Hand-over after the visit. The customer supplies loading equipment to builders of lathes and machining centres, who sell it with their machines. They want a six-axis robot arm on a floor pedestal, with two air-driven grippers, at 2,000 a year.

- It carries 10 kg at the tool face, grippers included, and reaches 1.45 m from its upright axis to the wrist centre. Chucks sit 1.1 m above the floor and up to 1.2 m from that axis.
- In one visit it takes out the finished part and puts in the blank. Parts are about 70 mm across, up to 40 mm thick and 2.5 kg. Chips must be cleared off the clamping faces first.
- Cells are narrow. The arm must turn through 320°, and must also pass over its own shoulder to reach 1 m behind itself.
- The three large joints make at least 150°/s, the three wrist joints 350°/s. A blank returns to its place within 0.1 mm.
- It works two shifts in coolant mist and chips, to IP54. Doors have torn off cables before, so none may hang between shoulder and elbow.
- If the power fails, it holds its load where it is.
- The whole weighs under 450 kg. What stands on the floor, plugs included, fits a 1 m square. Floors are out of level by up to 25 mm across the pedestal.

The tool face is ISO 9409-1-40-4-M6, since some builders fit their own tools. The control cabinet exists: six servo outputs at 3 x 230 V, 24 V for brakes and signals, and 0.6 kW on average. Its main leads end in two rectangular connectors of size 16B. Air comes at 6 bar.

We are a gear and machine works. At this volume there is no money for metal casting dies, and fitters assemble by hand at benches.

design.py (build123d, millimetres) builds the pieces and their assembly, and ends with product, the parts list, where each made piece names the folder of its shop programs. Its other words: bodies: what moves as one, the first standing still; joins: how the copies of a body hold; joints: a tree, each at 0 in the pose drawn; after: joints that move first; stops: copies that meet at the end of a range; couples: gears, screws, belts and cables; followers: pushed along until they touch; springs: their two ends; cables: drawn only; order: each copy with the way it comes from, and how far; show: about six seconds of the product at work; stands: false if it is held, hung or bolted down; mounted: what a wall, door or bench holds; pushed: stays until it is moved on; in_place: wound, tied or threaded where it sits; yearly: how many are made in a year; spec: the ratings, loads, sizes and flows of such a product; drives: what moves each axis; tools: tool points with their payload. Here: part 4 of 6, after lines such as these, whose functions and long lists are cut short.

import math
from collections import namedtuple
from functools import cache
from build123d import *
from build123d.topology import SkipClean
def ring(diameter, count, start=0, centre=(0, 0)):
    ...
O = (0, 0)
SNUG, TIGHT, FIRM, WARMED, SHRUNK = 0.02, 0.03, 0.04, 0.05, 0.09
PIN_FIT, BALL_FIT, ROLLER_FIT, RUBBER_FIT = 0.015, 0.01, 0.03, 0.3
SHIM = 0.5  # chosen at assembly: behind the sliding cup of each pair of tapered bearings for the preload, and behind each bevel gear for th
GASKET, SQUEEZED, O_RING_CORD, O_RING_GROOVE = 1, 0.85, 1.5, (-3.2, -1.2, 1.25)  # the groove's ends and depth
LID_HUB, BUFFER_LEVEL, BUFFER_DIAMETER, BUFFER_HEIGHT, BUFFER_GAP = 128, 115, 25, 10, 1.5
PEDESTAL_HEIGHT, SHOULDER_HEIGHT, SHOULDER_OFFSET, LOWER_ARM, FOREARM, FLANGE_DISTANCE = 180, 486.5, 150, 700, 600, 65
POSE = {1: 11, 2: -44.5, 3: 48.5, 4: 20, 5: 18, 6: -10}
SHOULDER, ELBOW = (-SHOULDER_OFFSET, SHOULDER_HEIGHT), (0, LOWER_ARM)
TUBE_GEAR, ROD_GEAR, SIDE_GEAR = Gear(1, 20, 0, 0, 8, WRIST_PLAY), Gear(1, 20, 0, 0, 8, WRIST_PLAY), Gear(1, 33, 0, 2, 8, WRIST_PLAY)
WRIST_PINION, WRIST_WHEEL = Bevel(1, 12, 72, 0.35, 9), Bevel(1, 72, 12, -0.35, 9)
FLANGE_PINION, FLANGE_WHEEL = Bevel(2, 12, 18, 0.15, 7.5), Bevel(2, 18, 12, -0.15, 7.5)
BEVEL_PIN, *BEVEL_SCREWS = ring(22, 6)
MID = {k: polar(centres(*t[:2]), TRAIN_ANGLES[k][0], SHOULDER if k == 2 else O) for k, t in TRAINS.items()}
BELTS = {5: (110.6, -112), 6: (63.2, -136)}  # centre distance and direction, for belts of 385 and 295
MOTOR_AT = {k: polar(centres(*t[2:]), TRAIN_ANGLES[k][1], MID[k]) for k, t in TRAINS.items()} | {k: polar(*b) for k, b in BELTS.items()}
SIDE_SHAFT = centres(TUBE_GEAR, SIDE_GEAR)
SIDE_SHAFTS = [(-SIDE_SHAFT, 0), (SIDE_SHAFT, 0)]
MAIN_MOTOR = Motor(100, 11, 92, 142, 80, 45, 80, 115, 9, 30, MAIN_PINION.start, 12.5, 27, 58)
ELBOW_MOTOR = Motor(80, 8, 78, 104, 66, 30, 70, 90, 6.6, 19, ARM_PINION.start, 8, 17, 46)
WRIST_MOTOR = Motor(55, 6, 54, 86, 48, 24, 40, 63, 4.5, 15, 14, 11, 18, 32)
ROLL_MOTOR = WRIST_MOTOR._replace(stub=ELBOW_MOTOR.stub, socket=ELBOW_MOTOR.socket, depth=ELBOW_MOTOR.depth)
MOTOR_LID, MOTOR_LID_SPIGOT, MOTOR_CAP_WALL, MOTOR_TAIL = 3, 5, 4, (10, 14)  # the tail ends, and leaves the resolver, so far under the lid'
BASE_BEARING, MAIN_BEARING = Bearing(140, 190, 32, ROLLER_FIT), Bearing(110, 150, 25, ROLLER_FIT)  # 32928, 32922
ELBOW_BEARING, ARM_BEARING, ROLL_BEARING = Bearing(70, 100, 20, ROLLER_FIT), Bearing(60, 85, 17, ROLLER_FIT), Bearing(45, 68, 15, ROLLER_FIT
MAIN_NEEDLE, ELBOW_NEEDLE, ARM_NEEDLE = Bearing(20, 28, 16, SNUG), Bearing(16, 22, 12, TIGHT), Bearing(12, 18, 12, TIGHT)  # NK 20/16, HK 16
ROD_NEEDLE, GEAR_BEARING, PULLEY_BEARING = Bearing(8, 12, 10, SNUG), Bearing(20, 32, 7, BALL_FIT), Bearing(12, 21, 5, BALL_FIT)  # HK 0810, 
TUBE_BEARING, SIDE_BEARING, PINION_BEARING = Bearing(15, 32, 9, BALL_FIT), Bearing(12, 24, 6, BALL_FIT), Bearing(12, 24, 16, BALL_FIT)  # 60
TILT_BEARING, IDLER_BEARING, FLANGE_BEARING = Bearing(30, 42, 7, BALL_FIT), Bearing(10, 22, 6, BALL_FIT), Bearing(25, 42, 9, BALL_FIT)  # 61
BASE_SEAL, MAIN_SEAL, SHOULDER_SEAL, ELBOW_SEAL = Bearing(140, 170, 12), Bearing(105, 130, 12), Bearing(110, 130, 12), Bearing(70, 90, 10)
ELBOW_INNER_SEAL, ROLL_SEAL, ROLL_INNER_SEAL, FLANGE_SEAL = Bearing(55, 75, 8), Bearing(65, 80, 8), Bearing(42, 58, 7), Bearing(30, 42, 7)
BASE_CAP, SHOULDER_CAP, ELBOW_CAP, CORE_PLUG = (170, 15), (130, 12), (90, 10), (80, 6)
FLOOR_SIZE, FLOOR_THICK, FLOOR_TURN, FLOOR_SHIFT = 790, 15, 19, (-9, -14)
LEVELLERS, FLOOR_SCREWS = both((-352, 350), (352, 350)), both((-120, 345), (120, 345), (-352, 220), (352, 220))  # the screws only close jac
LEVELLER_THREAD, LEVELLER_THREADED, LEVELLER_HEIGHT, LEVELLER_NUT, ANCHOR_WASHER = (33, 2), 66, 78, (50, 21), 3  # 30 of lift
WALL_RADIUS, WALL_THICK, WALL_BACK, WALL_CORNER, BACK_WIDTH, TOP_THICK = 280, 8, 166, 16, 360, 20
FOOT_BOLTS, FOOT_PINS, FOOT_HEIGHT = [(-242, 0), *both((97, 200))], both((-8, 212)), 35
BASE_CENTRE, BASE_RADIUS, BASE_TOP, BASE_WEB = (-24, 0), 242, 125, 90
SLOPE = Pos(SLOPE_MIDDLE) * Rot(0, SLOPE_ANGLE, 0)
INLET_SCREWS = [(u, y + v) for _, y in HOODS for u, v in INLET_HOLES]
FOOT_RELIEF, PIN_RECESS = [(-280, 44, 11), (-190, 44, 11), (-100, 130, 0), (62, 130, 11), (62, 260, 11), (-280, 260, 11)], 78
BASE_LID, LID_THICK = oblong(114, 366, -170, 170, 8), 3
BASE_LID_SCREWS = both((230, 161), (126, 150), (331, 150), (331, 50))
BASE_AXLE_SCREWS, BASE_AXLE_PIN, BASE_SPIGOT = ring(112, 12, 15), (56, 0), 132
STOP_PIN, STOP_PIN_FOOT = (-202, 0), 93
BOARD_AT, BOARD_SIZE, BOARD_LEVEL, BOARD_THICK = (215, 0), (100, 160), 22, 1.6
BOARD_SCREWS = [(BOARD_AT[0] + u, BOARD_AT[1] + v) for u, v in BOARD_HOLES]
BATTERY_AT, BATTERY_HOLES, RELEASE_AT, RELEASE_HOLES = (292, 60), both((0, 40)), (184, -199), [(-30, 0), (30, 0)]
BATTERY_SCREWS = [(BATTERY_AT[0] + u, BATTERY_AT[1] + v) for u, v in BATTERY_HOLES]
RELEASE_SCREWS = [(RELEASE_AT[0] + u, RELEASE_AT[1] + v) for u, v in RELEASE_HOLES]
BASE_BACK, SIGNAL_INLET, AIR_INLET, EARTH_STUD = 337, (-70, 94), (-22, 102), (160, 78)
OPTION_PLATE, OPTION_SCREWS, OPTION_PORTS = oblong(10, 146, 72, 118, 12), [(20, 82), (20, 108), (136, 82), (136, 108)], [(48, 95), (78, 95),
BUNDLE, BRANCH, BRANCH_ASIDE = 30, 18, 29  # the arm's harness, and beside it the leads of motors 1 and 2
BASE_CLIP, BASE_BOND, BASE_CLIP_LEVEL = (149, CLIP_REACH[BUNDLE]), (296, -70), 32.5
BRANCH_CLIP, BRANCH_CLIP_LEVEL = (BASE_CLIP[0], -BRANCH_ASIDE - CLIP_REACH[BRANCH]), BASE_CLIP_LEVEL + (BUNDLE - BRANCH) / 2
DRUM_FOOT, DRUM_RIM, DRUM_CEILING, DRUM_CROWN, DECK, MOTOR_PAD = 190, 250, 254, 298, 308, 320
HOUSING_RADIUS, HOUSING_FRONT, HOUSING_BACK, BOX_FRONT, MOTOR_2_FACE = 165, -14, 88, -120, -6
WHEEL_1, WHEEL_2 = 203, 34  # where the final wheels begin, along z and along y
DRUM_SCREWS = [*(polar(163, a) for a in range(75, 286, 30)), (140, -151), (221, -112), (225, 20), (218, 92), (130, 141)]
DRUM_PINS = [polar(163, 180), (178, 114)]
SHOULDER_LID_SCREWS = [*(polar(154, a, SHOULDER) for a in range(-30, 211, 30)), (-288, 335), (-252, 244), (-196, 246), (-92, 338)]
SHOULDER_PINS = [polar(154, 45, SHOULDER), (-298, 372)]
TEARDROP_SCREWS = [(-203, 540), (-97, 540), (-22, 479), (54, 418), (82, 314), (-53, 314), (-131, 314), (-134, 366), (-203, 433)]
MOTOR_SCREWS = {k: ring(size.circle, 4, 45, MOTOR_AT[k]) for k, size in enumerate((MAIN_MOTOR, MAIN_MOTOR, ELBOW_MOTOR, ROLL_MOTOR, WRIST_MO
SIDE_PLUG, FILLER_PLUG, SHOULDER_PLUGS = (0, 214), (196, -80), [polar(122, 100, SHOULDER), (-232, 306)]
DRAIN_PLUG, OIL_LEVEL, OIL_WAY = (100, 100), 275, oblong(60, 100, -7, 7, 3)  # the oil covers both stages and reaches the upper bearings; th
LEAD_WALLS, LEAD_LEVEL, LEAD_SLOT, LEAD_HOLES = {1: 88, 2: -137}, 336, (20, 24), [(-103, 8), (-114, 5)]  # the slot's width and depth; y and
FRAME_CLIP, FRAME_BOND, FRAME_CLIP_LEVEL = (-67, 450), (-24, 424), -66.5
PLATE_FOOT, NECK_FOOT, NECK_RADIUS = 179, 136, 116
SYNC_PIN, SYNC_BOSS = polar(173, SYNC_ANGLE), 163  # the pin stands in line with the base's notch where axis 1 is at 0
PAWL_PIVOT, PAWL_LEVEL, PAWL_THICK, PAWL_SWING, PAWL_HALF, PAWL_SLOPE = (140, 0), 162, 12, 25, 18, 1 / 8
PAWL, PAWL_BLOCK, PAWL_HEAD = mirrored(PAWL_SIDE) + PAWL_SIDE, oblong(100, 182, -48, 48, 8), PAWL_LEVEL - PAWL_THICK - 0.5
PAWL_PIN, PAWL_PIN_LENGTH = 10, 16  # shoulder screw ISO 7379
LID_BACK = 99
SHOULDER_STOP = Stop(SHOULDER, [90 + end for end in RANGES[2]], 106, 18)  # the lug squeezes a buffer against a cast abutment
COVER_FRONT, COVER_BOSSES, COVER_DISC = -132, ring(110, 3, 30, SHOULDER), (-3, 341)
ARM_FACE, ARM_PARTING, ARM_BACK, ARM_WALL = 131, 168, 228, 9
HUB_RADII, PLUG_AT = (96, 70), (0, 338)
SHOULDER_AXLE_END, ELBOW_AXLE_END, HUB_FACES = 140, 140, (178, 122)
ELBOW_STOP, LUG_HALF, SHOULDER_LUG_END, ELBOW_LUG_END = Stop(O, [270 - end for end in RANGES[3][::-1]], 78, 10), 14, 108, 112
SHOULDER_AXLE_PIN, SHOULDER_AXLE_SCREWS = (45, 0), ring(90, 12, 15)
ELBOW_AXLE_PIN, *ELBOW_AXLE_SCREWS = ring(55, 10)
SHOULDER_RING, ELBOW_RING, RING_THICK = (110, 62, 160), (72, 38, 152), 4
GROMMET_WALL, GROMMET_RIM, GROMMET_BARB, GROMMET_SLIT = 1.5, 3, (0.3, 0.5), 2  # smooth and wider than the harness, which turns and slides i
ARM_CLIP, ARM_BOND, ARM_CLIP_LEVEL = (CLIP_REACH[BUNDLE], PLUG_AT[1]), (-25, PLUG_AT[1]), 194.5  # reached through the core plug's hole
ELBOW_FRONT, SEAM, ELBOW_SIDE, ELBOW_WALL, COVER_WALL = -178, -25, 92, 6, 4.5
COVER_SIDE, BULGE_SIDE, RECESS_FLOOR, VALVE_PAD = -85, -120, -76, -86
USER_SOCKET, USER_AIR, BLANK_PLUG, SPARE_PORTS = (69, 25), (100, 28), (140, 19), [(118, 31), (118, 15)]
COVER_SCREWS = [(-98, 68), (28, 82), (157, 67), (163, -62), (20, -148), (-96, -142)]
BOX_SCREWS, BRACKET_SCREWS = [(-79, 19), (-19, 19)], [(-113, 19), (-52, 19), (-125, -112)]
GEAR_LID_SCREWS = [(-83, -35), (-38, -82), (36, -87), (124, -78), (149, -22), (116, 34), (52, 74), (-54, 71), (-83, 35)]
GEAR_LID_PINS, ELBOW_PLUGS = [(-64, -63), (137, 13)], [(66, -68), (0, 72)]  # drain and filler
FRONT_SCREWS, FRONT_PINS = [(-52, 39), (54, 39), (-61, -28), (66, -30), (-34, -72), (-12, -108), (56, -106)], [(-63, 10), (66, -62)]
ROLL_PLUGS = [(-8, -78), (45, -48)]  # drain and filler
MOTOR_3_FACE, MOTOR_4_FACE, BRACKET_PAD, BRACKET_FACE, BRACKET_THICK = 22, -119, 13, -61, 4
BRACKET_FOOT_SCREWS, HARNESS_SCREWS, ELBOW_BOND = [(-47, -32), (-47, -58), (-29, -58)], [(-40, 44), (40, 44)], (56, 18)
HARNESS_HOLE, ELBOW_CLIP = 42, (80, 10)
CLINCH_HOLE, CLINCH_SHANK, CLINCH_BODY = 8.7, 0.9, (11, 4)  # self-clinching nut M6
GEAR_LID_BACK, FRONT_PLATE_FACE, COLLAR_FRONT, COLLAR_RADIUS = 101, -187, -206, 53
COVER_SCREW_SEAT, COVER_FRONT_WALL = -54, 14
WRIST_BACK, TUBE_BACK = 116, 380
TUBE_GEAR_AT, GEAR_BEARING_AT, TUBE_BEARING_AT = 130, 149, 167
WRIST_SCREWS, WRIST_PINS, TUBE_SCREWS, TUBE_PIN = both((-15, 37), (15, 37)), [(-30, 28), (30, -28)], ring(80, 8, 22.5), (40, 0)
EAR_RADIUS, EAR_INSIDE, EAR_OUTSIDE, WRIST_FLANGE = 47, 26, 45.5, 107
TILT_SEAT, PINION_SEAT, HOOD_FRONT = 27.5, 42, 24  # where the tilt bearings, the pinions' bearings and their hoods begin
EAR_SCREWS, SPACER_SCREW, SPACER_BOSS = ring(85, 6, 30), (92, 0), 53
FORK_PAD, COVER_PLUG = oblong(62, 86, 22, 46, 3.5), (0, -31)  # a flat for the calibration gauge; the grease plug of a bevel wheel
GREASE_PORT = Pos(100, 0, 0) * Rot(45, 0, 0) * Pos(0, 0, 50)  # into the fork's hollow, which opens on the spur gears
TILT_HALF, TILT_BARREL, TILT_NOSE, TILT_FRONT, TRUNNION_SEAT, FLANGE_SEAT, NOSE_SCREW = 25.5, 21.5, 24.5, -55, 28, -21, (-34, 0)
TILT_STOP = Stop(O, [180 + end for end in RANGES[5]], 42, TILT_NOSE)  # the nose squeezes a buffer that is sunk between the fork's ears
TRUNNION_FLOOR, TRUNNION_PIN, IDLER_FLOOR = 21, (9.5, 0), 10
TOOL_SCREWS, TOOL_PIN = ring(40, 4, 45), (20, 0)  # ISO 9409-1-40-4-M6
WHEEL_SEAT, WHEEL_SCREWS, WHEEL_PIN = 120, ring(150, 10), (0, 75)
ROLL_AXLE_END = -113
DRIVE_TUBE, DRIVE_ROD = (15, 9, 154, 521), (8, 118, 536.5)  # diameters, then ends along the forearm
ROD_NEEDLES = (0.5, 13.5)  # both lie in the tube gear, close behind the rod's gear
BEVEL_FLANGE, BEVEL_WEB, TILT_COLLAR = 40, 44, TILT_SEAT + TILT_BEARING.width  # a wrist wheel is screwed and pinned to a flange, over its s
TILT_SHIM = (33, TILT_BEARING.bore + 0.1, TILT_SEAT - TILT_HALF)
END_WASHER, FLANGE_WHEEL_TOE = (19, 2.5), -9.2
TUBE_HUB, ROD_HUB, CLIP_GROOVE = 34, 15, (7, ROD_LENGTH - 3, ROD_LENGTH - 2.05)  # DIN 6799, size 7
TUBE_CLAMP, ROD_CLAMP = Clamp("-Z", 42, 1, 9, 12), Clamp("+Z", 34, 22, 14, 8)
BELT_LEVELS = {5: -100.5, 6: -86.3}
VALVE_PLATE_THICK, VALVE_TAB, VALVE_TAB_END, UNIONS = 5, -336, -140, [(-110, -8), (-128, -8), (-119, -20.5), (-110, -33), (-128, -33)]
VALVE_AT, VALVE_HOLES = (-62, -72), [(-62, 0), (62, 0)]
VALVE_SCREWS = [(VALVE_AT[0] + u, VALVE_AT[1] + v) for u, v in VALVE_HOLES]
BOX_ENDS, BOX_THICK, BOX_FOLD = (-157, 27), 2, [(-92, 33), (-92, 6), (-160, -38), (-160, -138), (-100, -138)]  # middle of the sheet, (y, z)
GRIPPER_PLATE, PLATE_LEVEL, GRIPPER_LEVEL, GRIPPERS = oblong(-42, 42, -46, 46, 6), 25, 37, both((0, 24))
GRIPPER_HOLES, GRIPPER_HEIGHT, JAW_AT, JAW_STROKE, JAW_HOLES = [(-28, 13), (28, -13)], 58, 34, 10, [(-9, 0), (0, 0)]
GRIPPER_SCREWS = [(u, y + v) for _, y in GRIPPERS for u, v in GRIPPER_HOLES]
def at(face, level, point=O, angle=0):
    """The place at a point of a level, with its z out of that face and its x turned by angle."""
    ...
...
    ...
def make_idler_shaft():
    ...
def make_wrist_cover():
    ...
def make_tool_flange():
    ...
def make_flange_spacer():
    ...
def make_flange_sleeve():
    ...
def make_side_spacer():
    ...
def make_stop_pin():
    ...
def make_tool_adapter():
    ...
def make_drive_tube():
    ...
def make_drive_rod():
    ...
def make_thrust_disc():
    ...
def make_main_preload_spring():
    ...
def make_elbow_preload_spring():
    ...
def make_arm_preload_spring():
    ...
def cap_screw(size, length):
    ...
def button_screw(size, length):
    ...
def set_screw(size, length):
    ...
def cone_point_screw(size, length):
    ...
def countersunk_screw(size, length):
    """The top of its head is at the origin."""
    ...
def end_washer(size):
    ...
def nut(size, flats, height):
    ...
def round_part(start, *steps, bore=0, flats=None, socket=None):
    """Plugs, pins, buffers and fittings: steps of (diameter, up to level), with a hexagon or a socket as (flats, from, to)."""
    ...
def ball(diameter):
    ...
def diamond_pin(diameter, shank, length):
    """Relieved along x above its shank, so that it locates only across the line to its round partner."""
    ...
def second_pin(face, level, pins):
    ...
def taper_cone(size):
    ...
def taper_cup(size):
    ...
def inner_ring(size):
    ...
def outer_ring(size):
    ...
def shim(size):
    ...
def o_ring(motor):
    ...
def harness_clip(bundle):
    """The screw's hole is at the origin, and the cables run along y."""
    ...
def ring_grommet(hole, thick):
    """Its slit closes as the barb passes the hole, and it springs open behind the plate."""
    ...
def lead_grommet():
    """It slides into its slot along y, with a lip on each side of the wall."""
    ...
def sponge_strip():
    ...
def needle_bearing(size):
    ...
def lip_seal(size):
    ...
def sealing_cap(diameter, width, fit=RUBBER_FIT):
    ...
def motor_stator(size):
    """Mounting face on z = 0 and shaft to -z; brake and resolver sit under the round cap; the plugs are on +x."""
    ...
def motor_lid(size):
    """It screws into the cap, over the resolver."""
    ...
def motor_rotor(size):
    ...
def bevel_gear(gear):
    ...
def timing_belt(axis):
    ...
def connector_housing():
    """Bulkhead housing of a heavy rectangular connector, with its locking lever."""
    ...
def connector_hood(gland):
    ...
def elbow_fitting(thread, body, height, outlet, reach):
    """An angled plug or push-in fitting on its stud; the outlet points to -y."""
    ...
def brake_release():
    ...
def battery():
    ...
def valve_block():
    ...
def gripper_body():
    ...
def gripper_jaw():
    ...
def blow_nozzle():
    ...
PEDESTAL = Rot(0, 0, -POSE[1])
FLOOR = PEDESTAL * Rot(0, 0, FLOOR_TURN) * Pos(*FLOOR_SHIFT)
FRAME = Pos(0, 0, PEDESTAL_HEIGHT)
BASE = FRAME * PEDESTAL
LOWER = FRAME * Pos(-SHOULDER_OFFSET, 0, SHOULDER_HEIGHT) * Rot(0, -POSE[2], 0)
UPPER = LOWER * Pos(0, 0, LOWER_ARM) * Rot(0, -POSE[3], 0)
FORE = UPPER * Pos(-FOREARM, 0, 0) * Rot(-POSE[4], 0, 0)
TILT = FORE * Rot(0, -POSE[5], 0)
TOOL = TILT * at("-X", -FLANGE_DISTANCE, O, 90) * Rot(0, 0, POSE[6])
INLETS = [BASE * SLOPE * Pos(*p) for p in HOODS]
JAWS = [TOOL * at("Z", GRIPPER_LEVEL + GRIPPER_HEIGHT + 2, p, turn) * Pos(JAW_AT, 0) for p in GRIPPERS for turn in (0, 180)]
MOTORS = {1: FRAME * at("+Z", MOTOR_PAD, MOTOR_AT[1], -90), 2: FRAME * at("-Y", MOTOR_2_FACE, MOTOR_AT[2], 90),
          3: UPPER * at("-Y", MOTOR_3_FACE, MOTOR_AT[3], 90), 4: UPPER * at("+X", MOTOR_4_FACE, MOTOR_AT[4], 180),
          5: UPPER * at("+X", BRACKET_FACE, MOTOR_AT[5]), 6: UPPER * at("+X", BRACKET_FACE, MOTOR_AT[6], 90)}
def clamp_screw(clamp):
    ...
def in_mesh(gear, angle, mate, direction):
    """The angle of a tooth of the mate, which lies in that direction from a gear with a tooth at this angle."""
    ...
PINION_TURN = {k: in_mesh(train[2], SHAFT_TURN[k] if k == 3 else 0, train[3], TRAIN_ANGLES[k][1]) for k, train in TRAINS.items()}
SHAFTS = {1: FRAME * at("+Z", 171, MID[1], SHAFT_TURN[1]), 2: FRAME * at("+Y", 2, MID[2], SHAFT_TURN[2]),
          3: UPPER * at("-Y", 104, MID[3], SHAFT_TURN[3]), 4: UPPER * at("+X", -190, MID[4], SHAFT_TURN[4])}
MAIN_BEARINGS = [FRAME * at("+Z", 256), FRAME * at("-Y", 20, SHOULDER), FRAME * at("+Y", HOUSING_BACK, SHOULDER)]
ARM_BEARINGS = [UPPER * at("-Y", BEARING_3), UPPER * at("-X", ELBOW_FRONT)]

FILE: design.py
TUBE_BEARINGS = [FORE * at("+X", TUBE_BEARING_AT), UPPER * at("+X", ROLL_AXLE_END - TUBE_BEARING.width)]
PINION_BEARINGS = [FORE * at("+X", PINION_SEAT, p) for p in SIDE_SHAFTS]
SIDE_BEARINGS = [FORE * at("+X", WRIST_BACK - SIDE_BEARING.width, p) for p in SIDE_SHAFTS]
TILT_BEARINGS = [FORE * at("-Y", -TILT_SEAT), FORE * at("+Y", TILT_SEAT)]
FLANGE_BEARINGS = [TILT * at("-X", FLANGE_SEAT), TILT * at("-X", -39)]
IDLER_TURN = 180 + 180 / FLANGE_PINION.teeth
BEVEL_HUBS = [TILT * at("-Y", 0), TILT * at("+Y", 0, O, IDLER_TURN)]
BEVEL_TURNS = [(angle * WRIST_WHEEL.teeth - 180) / WRIST_PINION.teeth for angle in (POSE[5], POSE[5] + IDLER_TURN)]
SHOULDER_HUB, ELBOW_HUB = LOWER * at("+Y", 0), LOWER * at("+Y", 0, ELBOW)

CLIPS = [BASE * at("+Z", BASE_CLIP_LEVEL, BASE_CLIP, 90), FRAME * at("-Y", FRAME_CLIP_LEVEL, FRAME_CLIP, 45), LOWER * at("-Y", ARM_CLIP_LEVEL, ARM_CLIP),
         BASE * at("+Z", BRANCH_CLIP_LEVEL, BRANCH_CLIP, -90), UPPER * at("-Y", BRACKET_PAD - LID_THICK, ELBOW_CLIP, 90)]
BONDS = [BASE * at("+X", BASE_BACK, EARTH_STUD), BASE * at("+Z", BASE_CLIP_LEVEL, BASE_BOND), FRAME * at("-Y", FRAME_CLIP_LEVEL, FRAME_BOND), UPPER * at("-Y", BRACKET_PAD, ELBOW_BOND),
         LOWER * at("-Y", ARM_CLIP_LEVEL, ARM_BOND)]
O_RING = Pos(0, 0, sum(O_RING_GROOVE[:2]) / 2)
PULLEYS = {"tube": UPPER * at("+X", ROLL_AXLE_END, O, 90), "rod": UPPER * at("+X", -88.5, O, 90)}
EARS = [FORE * at("-Y", -EAR_OUTSIDE), FORE * at("+Y", EAR_OUTSIDE)]


if __name__ == "__main__":
    main_final_wheel = make_main_final_wheel()
    main_pinion_shaft = make_main_pinion_shaft()
    main_intermediate_wheel = make_main_intermediate_wheel()
    main_preload_spring = make_main_preload_spring()
    main_motor_pinion = make_main_motor_pinion()
    arm_motor_pinion = make_arm_motor_pinion()
    nut_plate = make_nut_plate()
    side_gear = make_side_gear()
    side_spacer = make_side_spacer()
    wrist_cover = make_wrist_cover()
    wrist_wheel_shim = make_wrist_wheel_shim()
    thrust_disc = make_thrust_disc()
    finger = make_finger()
    assembly = Compound(children=[
        FLOOR * make_floor_plate(),  # Floor plate-1
        PEDESTAL * Pos(0, 0, FLOOR_THICK) * make_pedestal_wall(),  # Pedestal wall-1
        PEDESTAL * at("+X", WALL_BACK, (0, FLOOR_THICK)) * make_pedestal_back(),  # Pedestal back-1
        BASE * Pos(0, 0, -TOP_THICK) * make_pedestal_top(),  # Pedestal top-1
        *[FLOOR * at("Z", 0, p) * round_part(0, (LEVELLER_THREAD[0], LEVELLER_THREADED), bore=18, flats=(27, LEVELLER_THREADED, LEVELLER_HEIGHT)) for p in LEVELLERS],  # Levelling sleeve
        *[FLOOR * at("Z", FLOOR_THICK, p) * nut(LEVELLER_THREAD[0], *LEVELLER_NUT) for p in LEVELLERS],  # Levelling lock nut
        *[FLOOR * at("Z", LEVELLER_HEIGHT, p) * sleeve(30, 17, ANCHOR_WASHER) for p in LEVELLERS],  # Anchor washer
        *[FLOOR * at("Z", LEVELLER_HEIGHT + ANCHOR_WASHER, p) * round_part(-LEVELLER_HEIGHT - ANCHOR_WASHER, (16, 36), flats=(24, 0, 14)) for p in LEVELLERS],  # Anchor stud
        *[FLOOR * at("Z", FLOOR_THICK, p) * cap_screw(16, 14) for p in FLOOR_SCREWS],  # Floor screw
        BASE * at("Z", -TOP_THICK, FOOT_PINS[0]) * round_part(0, (20, 40)),  # Foot pin-1
        BASE * second_pin("Z", -TOP_THICK, FOOT_PINS) * diamond_pin(20, TOP_THICK, 40),  # Foot diamond pin-1
        *[BASE * at("Z", FOOT_HEIGHT, p) * sleeve(30, 17, 3) for p in FOOT_BOLTS],  # Foot washer
        *[BASE * at("Z", FOOT_HEIGHT + 3, p) * cap_screw(16, 55) for p in FOOT_BOLTS],  # Foot bolt
        BASE * make_base(),  # Base-1
        BASE * at("-Z", 1) * sealing_cap(*BASE_CAP),  # Base sealing cap-1
        *[BASE * at("Z", PIN_RECESS, p) * round_part(-12, (20 + RUBBER_FIT, 0), (28, 7)) for p in FOOT_PINS],  # Pin hole plug
        BASE * at("Z", STOP_PIN_FOOT, STOP_PIN) * make_stop_pin(),  # Stop pin-1
        BASE * at("Z", BASE_TOP + SQUEEZED - GASKET) * make_base_gasket(),  # Base gasket-1
        BASE * at("Z", BASE_TOP + SQUEEZED) * make_base_lid(),  # Base lid-1
        *[BASE * at("Z", BASE_TOP + SQUEEZED + LID_THICK, p) * button_screw(6, 12) for p in BASE_LID_SCREWS],  # Base lid screw
        BASE * at("Z", BOARD_LEVEL, BOARD_AT) * make_measurement_board(),  # Measurement board-1
        *[BASE * at("Z", BOARD_LEVEL + BOARD_THICK, p) * cap_screw(4, 8) for p in BOARD_SCREWS],  # Board screw
        BASE * at("Z", BOARD_LEVEL, BATTERY_AT) * battery(),  # Backup battery-1
        *[BASE * at("Z", BOARD_LEVEL + 3, p) * cap_screw(4, 10) for p in BATTERY_SCREWS],  # Battery screw
        BASE * at("Z", BASE_TOP, RELEASE_AT) * brake_release(),  # Brake release-1
        *[BASE * at("Z", BASE_TOP + 4, p) * cap_screw(4, 10) for p in RELEASE_SCREWS],  # Brake release screw
        BASE * at("+X", BASE_BACK) * make_option_plate(),  # Option plate-1
        *[BASE * at("+X", BASE_BACK + LID_THICK, p) * cap_screw(4, 10) for p in OPTION_SCREWS],  # Option plate screw
        INLETS[0] * connector_housing(),  # Power inlet-1
        INLETS[0] * connector_hood(30),  # Power hood-1
        INLETS[1] * connector_housing(),  # User inlet-1
        INLETS[1] * connector_hood(24),  # User hood-1
        *[BASE * SLOPE * at("Z", 4, p) * cap_screw(4, 10) for p in INLET_SCREWS],  # Inlet screw
        BASE * at("+X", BASE_BACK, SIGNAL_INLET) * round_part(-15, (20, 0), (27, 16), (24, 56), (15, 70)),  # Signal connector-1
        BASE * at("+X", BASE_BACK, AIR_INLET) * round_part(-15, (14, 0), (16, 26), bore=6, flats=(17, 0, 6)),  # Air inlet-1
        *[place * sleeve(12, 6.4, 1.5) for place in BONDS[:2]],  # Earth lug
        BONDS[2] * sleeve(12, 6.4, 1.5),  # Earth lug-3
        BONDS[3] * sleeve(12, 6.4, 1.5),  # Earth lug-4
        BONDS[4] * sleeve(12, 6.4, 1.5),  # Earth lug-5
        *[place * Pos(0, 0, 1.5) * cap_screw(6, 10) for place in BONDS[:2]],  # Earth screw
        BONDS[2] * Pos(0, 0, 1.5) * cap_screw(6, 10),  # Earth screw-3
        BONDS[3] * Pos(0, 0, 1.5) * cap_screw(6, 10),  # Earth screw-4
        BONDS[4] * Pos(0, 0, 1.5) * cap_screw(6, 10),  # Earth screw-5
        BASE * make_base_axle(),  # Base axle-1
        *[BASE * at("-Z", BASE_WEB, p) * cap_screw(12, 55) for p in BASE_AXLE_SCREWS],  # Base axle screw
        FRAME * make_frame(),  # Frame-1
        SHOULDER_HUB * make_shoulder_axle(),  # Shoulder axle-1
        BASE * at("Z", WHEEL_1) * main_final_wheel,  # Main final wheel-1
        LOWER * at("+Y", WHEEL_2) * main_final_wheel,  # Main final wheel-2
        *[BASE * at("Z", WHEEL_1 + 18, p) * cap_screw(10, 30) for p in WHEEL_SCREWS],  # Wheel screw
        *[LOWER * at("+Y", WHEEL_2 + 18, p) * cap_screw(10, 30) for p in WHEEL_SCREWS],  # Wheel screw
        BASE * second_pin("-Z", BASE_TOP + 11, [O, BASE_AXLE_PIN]) * diamond_pin(8, 11, 20),  # Axle pin-1
        BASE * second_pin("+Z", WHEEL_1 - 11, [O, WHEEL_PIN]) * diamond_pin(8, 11, 20),  # Axle pin-2
        SHOULDER_HUB * second_pin("+Z", WHEEL_2 - 11, [O, WHEEL_PIN]) * diamond_pin(8, 11, 20),  # Axle pin-3
        SHOULDER_HUB * second_pin("+Z", SHOULDER_AXLE_END - 11, [O, SHOULDER_AXLE_PIN]) * diamond_pin(8, 11, 20),  # Axle pin-4
        ELBOW_HUB * second_pin("+Z", ELBOW_AXLE_END - 11, [O, ELBOW_AXLE_PIN]) * diamond_pin(8, 11, 20),  # Axle pin-5
        FRAME * at("-Z", 189) * taper_cone(BASE_BEARING),  # Base bearing cone-1
        FRAME * at("-Z", 189) * taper_cup(BASE_BEARING),  # Base bearing cup-1
        MAIN_BEARINGS[0] * taper_cone(MAIN_BEARING),  # Main bearing cone-1
        *[place * taper_cone(MAIN_BEARING) for place in MAIN_BEARINGS[1:]],  # Main bearing cone
        MAIN_BEARINGS[0] * taper_cup(MAIN_BEARING),  # Main bearing cup-1
        *[place * taper_cup(MAIN_BEARING) for place in MAIN_BEARINGS[1:]],  # Main bearing cup
        FRAME * at("+Z", 142) * lip_seal(BASE_SEAL),  # Base seal-1
        FRAME * at("-Z", 295) * lip_seal(MAIN_SEAL),  # Main seal-1
        FRAME * at("+Y", -19, SHOULDER) * lip_seal(MAIN_SEAL),  # Main seal-2
        FRAME * at("-Y", 126, SHOULDER) * lip_seal(SHOULDER_SEAL),  # Shoulder seal-1
        *[SHAFTS[k] * Pos(0, 0, z) * needle_bearing(MAIN_NEEDLE) for k in (1, 2) for z in (3, 86)],  # Main needle bearing
        FRAME * make_bottom_plate(),  # Bottom plate-1
        *[FRAME * at("-Z", PLATE_FOOT, p) * cap_screw(8, 25) for p in DRUM_SCREWS],  # Bottom plate screw
        FRAME * at("+Z", PAWL_HEAD + 0.1, PAWL_PIVOT) * make_stop_pawl(),  # Stop pawl-1
        FRAME * at("-Z", PAWL_HEAD + PAWL_PIN_LENGTH, PAWL_PIVOT) * round_part(-13, (8, 0), (PAWL_PIN - 0.04, PAWL_PIN_LENGTH), (16, 23), socket=(5, 19, 23)),  # Pawl screw-1
        FRAME * at("-Z", SYNC_BOSS + 7.5, SYNC_PIN) * round_part(0, (5, 16)),  # Sync pin-1
        FRAME * make_shoulder_lid(),  # Shoulder lid-1
        *[FRAME * at("+Y", LID_BACK, p) * cap_screw(8, 25) for p in SHOULDER_LID_SCREWS],  # Shoulder lid screw
        FRAME * at("-Z", DRUM_FOOT + 11, DRUM_PINS[0]) * round_part(0, (8, 20)),  # Frame dowel-1
        FRAME * at("+Y", HOUSING_BACK - 11, SHOULDER_PINS[0]) * round_part(0, (8, 20)),  # Frame dowel-2
        FRAME * second_pin("-Z", DRUM_FOOT + 11, DRUM_PINS) * diamond_pin(8, 11, 20),  # Frame diamond pin-1
        FRAME * second_pin("+Y", HOUSING_BACK - 11, SHOULDER_PINS) * diamond_pin(8, 11, 20),  # Frame diamond pin-2
        FRAME * at("-Y", -173, SIDE_PLUG) * round_part(-10, (20, 0), (27, 5), socket=(10, -2, 5)),  # Oil plug-1
        FRAME * at("-Z", 165, DRAIN_PLUG) * round_part(-10, (20, 0), (27, 5), socket=(10, -2, 5)),  # Oil plug-2
        *[FRAME * at("+Y", LID_BACK, p) * round_part(-10, (20, 0), (27, 5), socket=(10, -2, 5)) for p in SHOULDER_PLUGS],  # Oil plug
        FRAME * at("+Z", DECK, FILLER_PLUG) * round_part(OIL_LEVEL - DECK - 5, (4, -10), (20, 0), (27, 5), socket=(10, -2, 5)),  # Filler plug-1
        FRAME * at("-Y", BOX_FRONT + GASKET - SQUEEZED) * make_teardrop_gasket(),  # Teardrop gasket-1
        FRAME * make_teardrop_cover(),  # Teardrop cover-1
        *[FRAME * at("-Y", -126, p) * cap_screw(6, 16) for p in TEARDROP_SCREWS],  # Teardrop screw
        FRAME * at("-Y", -142, COVER_DISC) * button_screw(8, 8),  # Teardrop disc screw-1
        *[FRAME * Pos(x, 0, LEAD_LEVEL) * lead_grommet() for x in LEAD_WALLS.values()],  # Lead grommet
        CLIPS[0] * harness_clip(BUNDLE),  # Harness clamp-1
        CLIPS[1] * harness_clip(BUNDLE),  # Harness clamp-2
        CLIPS[2] * harness_clip(BUNDLE),  # Harness clamp-3
        CLIPS[4] * harness_clip(BUNDLE),  # Harness clamp-4
        CLIPS[3] * harness_clip(BRANCH),  # Branch clamp-1
        UPPER * at("-Y", BRACKET_PAD) * make_harness_plate(),  # Harness plate-1
        UPPER * at("-Y", BRACKET_PAD - LID_THICK) * ring_grommet(HARNESS_HOLE, LID_THICK),  # Harness grommet-1
        UPPER * at("+Y", BRACKET_PAD, ELBOW_CLIP) * round_part(-CLINCH_SHANK, (CLINCH_HOLE, 0), CLINCH_BODY, bore=6),  # Harness nut-1
        CLIPS[0] * Pos(0, 0, 2) * cap_screw(6, 12),  # Harness screw-1
        CLIPS[1] * Pos(0, 0, 2) * cap_screw(6, 12),  # Harness screw-2
        *[UPPER * at("-Y", BRACKET_PAD - LID_THICK, p) * cap_screw(6, 12) for p in HARNESS_SCREWS],  # Harness screw
        CLIPS[2] * Pos(0, 0, 2) * cap_screw(6, 12),  # Harness screw-5
        CLIPS[3] * Pos(0, 0, 2) * cap_screw(6, 12),  # Harness screw-6
        CLIPS[4] * Pos(0, 0, 2) * cap_screw(6, 12),  # Elbow clamp screw, thread lock-1
        LOWER * make_lower_arm(),  # Lower arm-1
        SHOULDER_HUB * at("Z", SHOULDER_RING[2]) * make_shoulder_pressure_ring(),  # Shoulder pressure ring-1
        ELBOW_HUB * at("Z", ELBOW_RING[2]) * make_elbow_pressure_ring(),  # Elbow pressure ring-1
        SHOULDER_HUB * at("Z", SHOULDER_RING[2] + RING_THICK) * ring_grommet(SHOULDER_RING[1], RING_THICK),  # Shoulder grommet-1
        ELBOW_HUB * at("Z", ELBOW_RING[2] + RING_THICK) * ring_grommet(ELBOW_RING[1], RING_THICK),  # Elbow grommet-1
        *[SHOULDER_HUB * at("Z", SHOULDER_RING[2] + RING_THICK, p) * cap_screw(10, 40) for p in SHOULDER_AXLE_SCREWS],  # Shoulder axle screw
        *[ELBOW_HUB * at("Z", ELBOW_RING[2] + RING_THICK, p) * cap_screw(8, 30) for p in ELBOW_AXLE_SCREWS],  # Elbow axle screw
        LOWER * at("+Y", ARM_BACK) * sealing_cap(*SHOULDER_CAP),  # Shoulder sealing cap-1
        LOWER * at("+Y", ARM_BACK, ELBOW) * sealing_cap(*ELBOW_CAP),  # Elbow sealing cap-1
        LOWER * at("-Y", 133, PLUG_AT) * sealing_cap(*CORE_PLUG, SHRUNK),  # Core plug-1
        ELBOW_HUB * make_elbow_axle(),  # Elbow axle-1
        UPPER * at("-Y", 90) * make_elbow_final_wheel(),  # Elbow final wheel-1
        UPPER * make_elbow_housing(),  # Elbow housing-1
        FORE * make_forearm_tube(),  # Forearm tube-1
        UPPER * at("+Y", ELBOW_SIDE) * taper_cone(ELBOW_BEARING),  # Elbow bearing cone-1
        UPPER * at("+Y", ELBOW_SIDE) * taper_cup(ELBOW_BEARING),  # Elbow bearing cup-1
        ARM_BEARINGS[0] * taper_cone(ARM_BEARING),  # Arm bearing cone-1
        ARM_BEARINGS[1] * taper_cone(ARM_BEARING),  # Arm bearing cone-2
        ARM_BEARINGS[0] * taper_cup(ARM_BEARING),  # Arm bearing cup-1
        ARM_BEARINGS[1] * taper_cup(ARM_BEARING),  # Arm bearing cup-2
        UPPER * at("+X", -139) * taper_cone(ROLL_BEARING),  # Roll bearing cone-1
        UPPER * at("+X", -139) * taper_cup(ROLL_BEARING),  # Roll bearing cup-1
        UPPER * at("-Y", 124) * lip_seal(ELBOW_SEAL),  # Elbow seal-1
        UPPER * at("+Y", 16) * lip_seal(ELBOW_INNER_SEAL),  # Elbow inner seal-1
        UPPER * at("+X", -204) * lip_seal(ROLL_SEAL),  # Roll seal-1
        UPPER * at("-X", -116) * lip_seal(ROLL_INNER_SEAL),  # Roll inner seal-1
        FRAME * at("-Z", 157) * shim(BASE_BEARING),  # Base shim-1
        FRAME * at("+Y", 113, SHOULDER) * shim(MAIN_BEARING),  # Shoulder shim-1
        UPPER * at("+Y", 112) * shim(ELBOW_BEARING),  # Elbow shim-1
        UPPER * at("+X", -124) * shim(ROLL_BEARING),  # Roll shim-1
        TILT * make_tilt_housing(),  # Tilt housing-1
        *[SHAFTS[3] * Pos(0, 0, z) * needle_bearing(ELBOW_NEEDLE) for z in (-2, 66.5)],  # Elbow needle bearing
        *[SHAFTS[4] * Pos(0, 0, z) * needle_bearing(ARM_NEEDLE) for z in (-2, 51)],  # Arm needle bearing
        TILT * at("+Y", 23.5) * needle_bearing(ARM_NEEDLE),  # Arm needle bearing-3
        UPPER * make_gear_lid(),  # Gear lid-1
        *[UPPER * at("+Y", GEAR_LID_BACK, p) * cap_screw(6, 20) for p in GEAR_LID_SCREWS],  # Gear lid screw
        UPPER * make_front_plate(),  # Front plate-1
        *[UPPER * at("-X", FRONT_PLATE_FACE, p) * cap_screw(6, 20) for p in FRONT_SCREWS],  # Front plate screw
        UPPER * at("+Y", ELBOW_SIDE - 7.5, GEAR_LID_PINS[0]) * round_part(0, (5, 16)),  # Arm dowel-1
        UPPER * at("-X", ELBOW_FRONT + 7.5, FRONT_PINS[0]) * round_part(0, (5, 16)),  # Arm dowel-2
        FORE * at("-X", WRIST_BACK + 7.5, WRIST_PINS[0]) * round_part(0, (5, 16)),  # Arm dowel-3
        UPPER * second_pin("+Y", ELBOW_SIDE - 7.5, GEAR_LID_PINS) * diamond_pin(5, 7.5, 16),  # Arm diamond pin-1
        UPPER * second_pin("-X", ELBOW_FRONT + 7.5, FRONT_PINS) * diamond_pin(5, 7.5, 16),  # Arm diamond pin-2
        FORE * second_pin("-X", WRIST_BACK + 7.5, WRIST_PINS) * diamond_pin(5, 7.5, 16),  # Arm diamond pin-3
        FORE * second_pin("+X", TUBE_BACK - 7.5, [O, TUBE_PIN]) * diamond_pin(5, 7.5, 16),  # Arm diamond pin-4
        *[UPPER * at("+Y", 103, p) * set_screw(8, 8) for p in ELBOW_PLUGS],  # Arm oil plug
        *[UPPER * at("-X", -190, p) * set_screw(8, 8) for p in ROLL_PLUGS],  # Arm oil plug
        *[FRAME * place * round_part(-8, (6, 0), (BUFFER_DIAMETER, BUFFER_HEIGHT)) for place in buffer_places(SHOULDER_STOP)],  # Stop buffer
        *[UPPER * place * round_part(-8, (6, 0), (BUFFER_DIAMETER, BUFFER_HEIGHT)) for place in buffer_places(ELBOW_STOP)],  # Stop buffer
        UPPER * sponge_strip(),  # Sponge strip-1
        UPPER * at("-Y", SEAM + GASKET - SQUEEZED) * make_elbow_gasket(),  # Elbow gasket-1
        UPPER * make_elbow_cover(),  # Elbow cover-1
        *[UPPER * at("-Y", COVER_SCREW_SEAT, p) * cap_screw(6, 40) for p in COVER_SCREWS],  # Elbow cover screw
        TOOL * make_tool_flange(),  # Tool flange-1
        SHAFTS[1] * main_pinion_shaft,  # Main pinion shaft-1
        SHAFTS[2] * main_pinion_shaft,  # Main pinion shaft-2
        SHAFTS[3] * make_elbow_pinion_shaft(),  # Elbow pinion shaft-1
        SHAFTS[3] * parallel_key(),  # Elbow key-1
        SHAFTS[4] * make_arm_pinion_shaft(),  # Arm pinion shaft-1
        FRAME * at("+Z", 235, MID[1]) * main_intermediate_wheel,  # Main intermediate wheel-1
        FRAME * at("+Y", 66, MID[2]) * main_intermediate_wheel,  # Main intermediate wheel-2
        SHAFTS[3] * Pos(0, 0, 47) * make_elbow_intermediate_wheel(),  # Elbow intermediate wheel-1
        UPPER * at("+X", -151, MID[4]) * make_forearm_intermediate_wheel(),  # Forearm intermediate wheel-1
        SHAFTS[1] * Pos(0, 0, 74) * main_preload_spring,  # Main preload spring-1
        SHAFTS[2] * Pos(0, 0, 74) * main_preload_spring,  # Main preload spring-2
        SHAFTS[3] * Pos(0, 0, 55.5) * make_elbow_preload_spring(),  # Elbow preload spring-1
        SHAFTS[4] * Pos(0, 0, 40) * make_arm_preload_spring(),  # Arm preload spring-1
        SHAFTS[1] * Pos(0, 0, 99) * ball(10),  # Main thrust ball-1
        SHAFTS[2] * Pos(0, 0, 99) * ball(10),  # Main thrust ball-2
        SHAFTS[3] * Pos(0, 0, 77) * ball(6),  # Arm thrust ball-1
        SHAFTS[4] * Pos(0, 0, 61.5) * ball(6),  # Arm thrust ball-2
        SHAFTS[1] * Pos(0, 0, 104 + 45) * set_screw(12, 45),  # Deck adjusting screw-1
        SHAFTS[2] * Pos(0, 0, 104 + 20) * set_screw(12, 20),  # Lid adjusting screw-1
        FRAME * at("+Z", DECK, MID[1]) * nut(12, 18, 6),  # Adjuster nut-1
        FRAME * at("+Y", 117, MID[2]) * nut(12, 18, 6),  # Adjuster nut-2
        *[SHAFTS[k] * Pos(0, 0, z) * thrust_disc for k, z in ((3, 80), (4, 64.5))],  # Thrust disc
        *[MOTORS[k] * motor_stator(MAIN_MOTOR) for k in (1, 2)],  # Main motor stator
        *[MOTORS[k] * motor_lid(MAIN_MOTOR) for k in (1, 2)],  # Main motor lid
        MOTORS[1] * motor_rotor(MAIN_MOTOR),  # Main motor rotor-1
        MOTORS[2] * motor_rotor(MAIN_MOTOR),  # Main motor rotor-2
        *[MOTORS[k] * at("Z", MAIN_MOTOR.plate, p) * cap_screw(8, 25) for k in (1, 2) for p in ring(MAIN_MOTOR.circle, 4, 45)],  # Main motor screw
        FRAME * at("-Z", MOTOR_PAD, MOTOR_AT[1], PINION_TURN[1]) * main_motor_pinion,  # Main motor pinion-1
        FRAME * at("+Y", MOTOR_2_FACE, MOTOR_AT[2], PINION_TURN[2]) * main_motor_pinion,  # Main motor pinion-2
        MOTORS[3] * motor_stator(ELBOW_MOTOR),  # Elbow motor stator-1
        MOTORS[3] * motor_lid(ELBOW_MOTOR),  # Elbow motor lid-1
        MOTORS[3] * motor_rotor(ELBOW_MOTOR),  # Elbow motor rotor-1
        *[UPPER * at("-Y", MOTOR_3_FACE - ELBOW_MOTOR.plate, p) * cap_screw(6, 20) for p in MOTOR_SCREWS[3]],  # Elbow motor screw
        MOTORS[4] * motor_stator(ROLL_MOTOR),  # Roll motor stator-1
        MOTORS[4] * motor_lid(ROLL_MOTOR),  # Roll motor lid-1
        MOTORS[4] * motor_rotor(ROLL_MOTOR),  # Roll motor rotor-1
        *[MOTORS[4] * at("Z", ROLL_MOTOR.plate, p) * cap_screw(4, 16) for p in ring(ROLL_MOTOR.circle, 4, 45)],  # Roll motor screw
        *[MOTORS[k] * motor_stator(WRIST_MOTOR) for k in (5, 6)],  # Wrist motor stator
        *[MOTORS[k] * motor_lid(WRIST_MOTOR) for k in (5, 6)],  # Wrist motor lid
        MOTORS[5] * motor_rotor(WRIST_MOTOR),  # Wrist motor rotor-1
        MOTORS[6] * motor_rotor(WRIST_MOTOR),  # Wrist motor rotor-2
        *[MOTORS[k] * at("Z", WRIST_MOTOR.plate, p) * cap_screw(4, 14) for k in (5, 6) for p in ring(WRIST_MOTOR.circle, 4, 45)],  # Wrist motor screw
        UPPER * at("+Y", MOTOR_3_FACE, MOTOR_AT[3], PINION_TURN[3]) * arm_motor_pinion,  # Arm motor pinion-1
        UPPER * at("-X", MOTOR_4_FACE, MOTOR_AT[4], PINION_TURN[4]) * arm_motor_pinion,  # Arm motor pinion-2
        *[MOTORS[k] * O_RING * o_ring(MAIN_MOTOR) for k in (1, 2)],  # Main motor O-ring
        MOTORS[3] * O_RING * o_ring(ELBOW_MOTOR),  # Elbow motor O-ring-1
        MOTORS[4] * O_RING * o_ring(WRIST_MOTOR),  # Wrist motor O-ring-1
        UPPER * make_motor_bracket(),  # Motor bracket-1
        *[UPPER * at("-Y", BRACKET_PAD - BRACKET_THICK, p) * cap_screw(6, 16) for p in BRACKET_FOOT_SCREWS],  # Motor bracket screw
        *[MOTORS[k] * Pos(0, 0, -2 * BRACKET_THICK) * nut_plate for k in (5, 6)],  # Nut plate
        UPPER * at("-X", BRACKET_FACE, MOTOR_AT[5]) * make_long_motor_pulley(),  # Long motor pulley-1
        UPPER * at("-X", BRACKET_FACE, MOTOR_AT[6]) * make_short_motor_pulley(),  # Short motor pulley-1
        PULLEYS["tube"] * make_tube_pulley(),  # Tube pulley-1
        PULLEYS["rod"] * make_rod_pulley(),  # Rod pulley-1
        PULLEYS["tube"] * clamp_screw(TUBE_CLAMP) * cap_screw(4, 20),  # Pulley clamp screw-1
        PULLEYS["rod"] * clamp_screw(ROD_CLAMP) * cap_screw(4, 20),  # Pulley clamp screw-2

        FORE * at("-X", DRIVE_TUBE[3]) * inner_ring(PULLEY_BEARING),  # Pulley bearing inner ring-1
        FORE * at("-X", DRIVE_TUBE[3]) * outer_ring(PULLEY_BEARING),  # Pulley bearing outer ring-1
        FORE * at("+X", DRIVE_ROD[1] + CLIP_GROOVE[1], O, POSE[4]) * sleeve(14, CLIP_GROOVE[0], 0.9),  # Rod clip-1
        UPPER * at("+X", BELT_LEVELS[5], O, BELTS[5][1]) * timing_belt(5),  # Tilt belt-1
        UPPER * at("+X", BELT_LEVELS[6], O, BELTS[6][1]) * timing_belt(6),  # Flange belt-1
        FORE * at("+X", FOREARM) * make_forearm_axle(),  # Forearm axle-1
        *[FORE * at("+X", TUBE_BACK + 5, p) * cap_screw(6, 16) for p in TUBE_SCREWS],  # Forearm screw
        UPPER * at("+X", ELBOW_FRONT) * make_forearm_final_wheel(),  # Forearm final wheel-1
        FORE * at("+X", DRIVE_TUBE[2], O, POSE[4]) * make_drive_tube(),  # Drive tube-1
        FORE * at("+X", DRIVE_ROD[1], O, POSE[4]) * make_drive_rod(),  # Drive rod-1
        *[place * inner_ring(TUBE_BEARING) for place in TUBE_BEARINGS],  # Tube bearing inner ring
        *[place * outer_ring(TUBE_BEARING) for place in TUBE_BEARINGS],  # Tube bearing outer ring
        FORE * at("+X", GEAR_BEARING_AT) * inner_ring(GEAR_BEARING),  # Gear bearing inner ring-1
        FORE * at("+X", GEAR_BEARING_AT) * outer_ring(GEAR_BEARING),  # Gear bearing outer ring-1
        *[FORE * at("+X", TUBE_GEAR_AT + z) * needle_bearing(ROD_NEEDLE) for z in ROD_NEEDLES],  # Rod needle bearing
        FORE * at("+X", TUBE_GEAR_AT) * make_tube_gear(),  # Tube gear-1
        FORE * at("+X", DRIVE_ROD[1]) * make_rod_gear(),  # Rod gear-1
        FORE * make_wrist_fork(),  # Wrist fork-1
        FORE * GREASE_PORT * set_screw(6, 6),  # Grease plug-1
        *[FORE * place * round_part(-8, (6, 0), (BUFFER_DIAMETER, BUFFER_HEIGHT)) for place in buffer_places(TILT_STOP, 0)],  # Stop buffer
        *[FORE * at("-X", WRIST_FLANGE, p) * cap_screw(6, 20) for p in WRIST_SCREWS],  # Wrist screw
        FORE * at("-X", 140, SIDE_SHAFTS[0], in_mesh(TUBE_GEAR, 0, SIDE_GEAR, 180)) * side_gear,  # Side gear-1
        FORE * at("+X", WRIST_BACK, SIDE_SHAFTS[1], in_mesh(ROD_GEAR, 0, SIDE_GEAR, 0)) * side_gear,  # Side gear-2
        FORE * at("+X", 0, SIDE_SHAFTS[0], 180 - BEVEL_TURNS[0]) * bevel_gear(WRIST_PINION),  # Wrist bevel pinion-1
        FORE * at("+X", 0, SIDE_SHAFTS[1], BEVEL_TURNS[1]) * bevel_gear(WRIST_PINION),  # Wrist bevel pinion-2
        BEVEL_HUBS[0] * at("Z", SIDE_SHAFT) * bevel_gear(WRIST_WHEEL),  # Wrist bevel wheel-1
        BEVEL_HUBS[1] * at("Z", SIDE_SHAFT) * bevel_gear(WRIST_WHEEL),  # Wrist bevel wheel-2
        *[hub * at("Z", BEVEL_FLANGE) * wrist_wheel_shim for hub in BEVEL_HUBS],  # Wrist wheel shim
        *[hub * at("Z", BEVEL_FLANGE - 4, BEVEL_PIN) * round_part(0, (5, 10)) for hub in BEVEL_HUBS],  # Wrist wheel dowel
        *[hub * at("Z", BEVEL_WEB, p) * cap_screw(4, 8) for hub in BEVEL_HUBS for p in BEVEL_SCREWS],  # Wrist wheel screw
        *[place * at("-Z", 0) * sleeve(15, 12.1, SHIM) for place in PINION_BEARINGS],  # Pinion shim
        *[place * inner_ring(PINION_BEARING) for place in PINION_BEARINGS],  # Pinion bearing inner ring
        *[place * outer_ring(PINION_BEARING) for place in PINION_BEARINGS],  # Pinion bearing outer ring
        *[place * inner_ring(SIDE_BEARING) for place in SIDE_BEARINGS],  # Side bearing inner ring
        *[place * outer_ring(SIDE_BEARING) for place in SIDE_BEARINGS],  # Side bearing outer ring
        *[place * at("Z", PINION_BEARING.width) * side_spacer for place in PINION_BEARINGS],  # Side spacer
        FORE * at("-Y", -50.47, SPACER_SCREW) * set_screw(6, 12),  # Spacer screw-1
        FORE * at("+Y", 50.47, SPACER_SCREW) * set_screw(6, 12),  # Spacer screw-2
        *[place * inner_ring(TILT_BEARING) for place in TILT_BEARINGS],  # Tilt bearing inner ring
        *[place * outer_ring(TILT_BEARING) for place in TILT_BEARINGS],  # Tilt bearing outer ring
        TILT * at("-Y", 0) * make_drive_trunnion(),  # Drive trunnion-1
        TILT * second_pin("+Y", -TRUNNION_FLOOR - 7.5, [O, TRUNNION_PIN]) * diamond_pin(5, 7.5, 16),  # Trunnion pin-1
        TILT * at("-Y", -BEVEL_WEB) * cap_screw(8, 35),  # Trunnion screw-1
        TILT * at("+Y", TILT_HALF) * sleeve(*TILT_SHIM),  # Tilt shim-1
        TILT * at("+Y", 0) * make_idler_trunnion(),  # Idler trunnion-1
        BEVEL_HUBS[1] * make_idler_shaft(),  # Idler shaft-1
        EARS[1] * at("-Z", 3) * sleeve(14, 10.1, SHIM),  # Idler shim-1
        EARS[1] * at("Z", 3) * inner_ring(IDLER_BEARING),  # Idler bearing inner ring-1
        EARS[1] * at("Z", 3) * outer_ring(IDLER_BEARING),  # Idler bearing outer ring-1
        *[place * wrist_cover for place in EARS],  # Wrist cover
        *[place * at("Z", 2, p) * cap_screw(3, 8) for place in EARS for p in EAR_SCREWS],  # Wrist cover screw
        *[place * at("Z", 5.5, COVER_PLUG) * button_screw(5, 6) for place in EARS],  # Wrist cover plug
        BEVEL_HUBS[1] * bevel_gear(FLANGE_PINION),  # Flange bevel pinion-1
        TOOL * at("Z", -FLANGE_DISTANCE) * bevel_gear(FLANGE_WHEEL),  # Flange bevel wheel-1
        TILT * at("+X", FLANGE_SEAT) * sleeve(28, 16.1, SHIM),  # Flange shim-1
        TILT * at("+X", FLANGE_WHEEL_TOE) * end_washer(4),  # Flange end washer-1
        TILT * at("+X", FLANGE_WHEEL_TOE + END_WASHER[1]) * countersunk_screw(4, 12),  # Flange end screw-1
        TILT * at("+X", TILT_FRONT) * lip_seal(FLANGE_SEAL),  # Flange seal-1
        *[place * inner_ring(FLANGE_BEARING) for place in FLANGE_BEARINGS],  # Flange bearing inner ring
        *[place * outer_ring(FLANGE_BEARING) for place in FLANGE_BEARINGS],  # Flange bearing outer ring
        TILT * at("-X", -30) * make_flange_spacer(),  # Flange spacer-1
        TILT * at("-X", -30) * make_flange_sleeve(),  # Flange sleeve-1
        TILT * at("-Z", -TILT_NOSE, NOSE_SCREW) * cone_point_screw(4, 5),  # Nose screw-1
        TILT * at("+Z", TILT_NOSE, NOSE_SCREW) * cone_point_screw(4, 5),  # Nose screw-2
        UPPER * at("-Y", RECESS_FLOOR, USER_SOCKET) * elbow_fitting(20, 28, 30, 11, 34),  # User plug-1
        UPPER * at("-Y", RECESS_FLOOR, USER_AIR) * elbow_fitting(14, 16, 30, 15, 26),  # Air elbow-1
        UPPER * at("-Y", RECESS_FLOOR, BLANK_PLUG) * round_part(-6, (20, 0), (28, 8), (16, 14), socket=(4, 10, 14)),  # Blanking plug-1
        *[UPPER * at("-Y", RECESS_FLOOR, p) * cap_screw(6, 6) for p in SPARE_PORTS],  # Spare port screw
        UPPER * make_valve_plate(),  # Valve plate-1
        *[UPPER * at("-Y", VALVE_PAD - VALVE_PLATE_THICK, p) * button_screw(6, 16) for p in BRACKET_SCREWS],  # Valve plate screw
        UPPER * at("-Y", VALVE_PAD - VALVE_PLATE_THICK, VALVE_AT) * valve_block(),  # Valve block-1
        *[UPPER * at("-Y", VALVE_PAD - VALVE_PLATE_THICK - 7, p) * cap_screw(4, 12) for p in VALVE_SCREWS],  # Valve block screw
        UPPER * make_valve_box(),  # Valve box-1
        *[UPPER * at("-Y", VALVE_PAD - VALVE_PLATE_THICK - BOX_THICK, p) * cap_screw(6, 16) for p in BOX_SCREWS],  # Valve box screw
        *[UPPER * at("-X", VALVE_TAB, p) * round_part(-15, (10, 0), (11, 16), bore=6, flats=(12, 0, 5)) for p in UNIONS],  # Tube union
        TOOL * make_tool_adapter(),  # Tool adapter-1
        TOOL * at("Z", -6, TOOL_PIN) * round_part(0, (6, 40)),  # Tool pin-1
        TOOL * make_gripper_plate(),  # Gripper plate-1
        *[TOOL * at("Z", 28, p) * cap_screw(6, 35) for p in TOOL_SCREWS],  # Tool screw
        *[TOOL * at("Z", GRIPPER_LEVEL, p) * gripper_body() for p in GRIPPERS],  # Gripper body
        JAWS[0] * gripper_jaw(),  # Gripper jaw-1
        JAWS[1] * gripper_jaw(),  # Gripper jaw-2
        JAWS[2] * gripper_jaw(),  # Gripper jaw-3
        JAWS[3] * gripper_jaw(),  # Gripper jaw-4
        *[TOOL * at("Z", GRIPPER_LEVEL + 6, p) * cap_screw(4, 16) for p in GRIPPER_SCREWS],  # Gripper screw
        JAWS[0] * finger,  # Finger-1
        JAWS[1] * finger,  # Finger-2
        JAWS[2] * finger,  # Finger-3
        JAWS[3] * finger,  # Finger-4
        *[JAWS[0] * at("Z", 8, p) * cap_screw(4, 16) for p in JAW_HOLES],  # Finger screw
        *[JAWS[1] * at("Z", 8, p) * cap_screw(4, 16) for p in JAW_HOLES],  # Finger screw
        *[JAWS[2] * at("Z", 8, p) * cap_screw(4, 16) for p in JAW_HOLES],  # Finger screw
        *[JAWS[3] * at("Z", 8, p) * cap_screw(4, 16) for p in JAW_HOLES],  # Finger screw
        TOOL * at("+X", 42, (0, 31), 90) * blow_nozzle(),  # Blow nozzle-1
    ])


# ======== The product

IRON, DUCTILE, A356, AL6061, AL5052, NBR = "cast iron", "ductile iron", "aluminium A356", "aluminium 6061-T6", "aluminium 5052-H32", "rubber NBR"
S235, S355, DC01, C45, CRMO, GEAR_STEEL = "mild steel S235", "structural steel S355", "steel DC01", "steel C45", "alloy steel 42CrMo4", "case-hardening steel 16MnCr5"
WHITE, GREY, BLACK, RUBBER, STEEL, ZINC, BLACKENED = "#e4e4e0 paint", "#44484b paint", "black plastic", "black rubber", "steel", "zinc steel", "blackened steel"
MAIN_SERVO = "AC servo motor 230 V 1.6 kW, 5.1 N m rated, 15 N m peak, with bearing nose, resolver, thermistor and 24 V brake 9 N m"
ELBOW_SERVO = "AC servo motor 230 V 750 W, 2.4 N m rated, 7 N m peak, with shaft seal, resolver, thermistor and 24 V brake 3.2 N m"
WRIST_SERVO = "AC servo motor 230 V 300 W, 0.9 N m rated, 2.7 N m peak, with resolver, thermistor and 24 V brake 1.3 N m"
ROLL_SERVO = WRIST_SERVO + ", long shaft with shaft seal"
WRIST_BEVELS, FLANGE_BEVELS = "hardened and lapped bevel gear set, module 1, 12 and 72 teeth, shank 12 k5", "hardened and lapped bevel gear set, module 2, 12 and 18 teeth"
POWER_CONNECTOR, USER_CONNECTOR = "rectangular connector size 16B, 40 poles, 500 V 16 A", "rectangular connector size 16B, 16 poles, 250 V 10 A"
GRIPPER = "pneumatic parallel gripper, 40 mm bore cylinder, 6 bar, 10 mm stroke a jaw, with a double piloted check valve on its ports"


def made(folder, material, finish):
    return {"folder": folder, "material": material, "finish": finish}


def bought(name, finish=None, grams=None, threads=None):
    return {key: value for key, value in (("bought", name), ("finish", finish), ("grams", grams), ("threads", threads)) if value}


def shaft_seal(size, grams):
    return bought("radial shaft seal {}x{}x{}".format(*size), RUBBER, grams) | {"material": NBR}


def smooth_grommet(hole, grams):
    return bought(f"split nylon snap grommet {hole}x{hole - 2 * GROMMET_WALL:g}, smooth bore", BLACK, grams) | {"material": "PA6"}


def female(d, pitch, start, end, point=O):
    return [{"male": False, "d": d, "pitch": pitch, "from": [*point, start], "to": [*point, end]}]


def male(*thread):
    return [female(*thread)[0] | {"male": True}]


def lid_thread(motor, length=MOTOR_TAIL[1] - MOTOR_LID):
    rim = motor.length + motor.cap_length - MOTOR_LID
    return motor.cap - 2 * MOTOR_CAP_WALL, 1, rim, rim - length


def tapped(cuts, size):
    return {"threads": [{"male": False, "d": size, "pitch": thread_pitch(cut), "from": where(at(cut.face, cut.top, p)), "to": where(at(cut.face, cut.floor, p))}
                        for cut in cuts if cut.kind.startswith("tap") and cut.d == size for p in cut.where]}
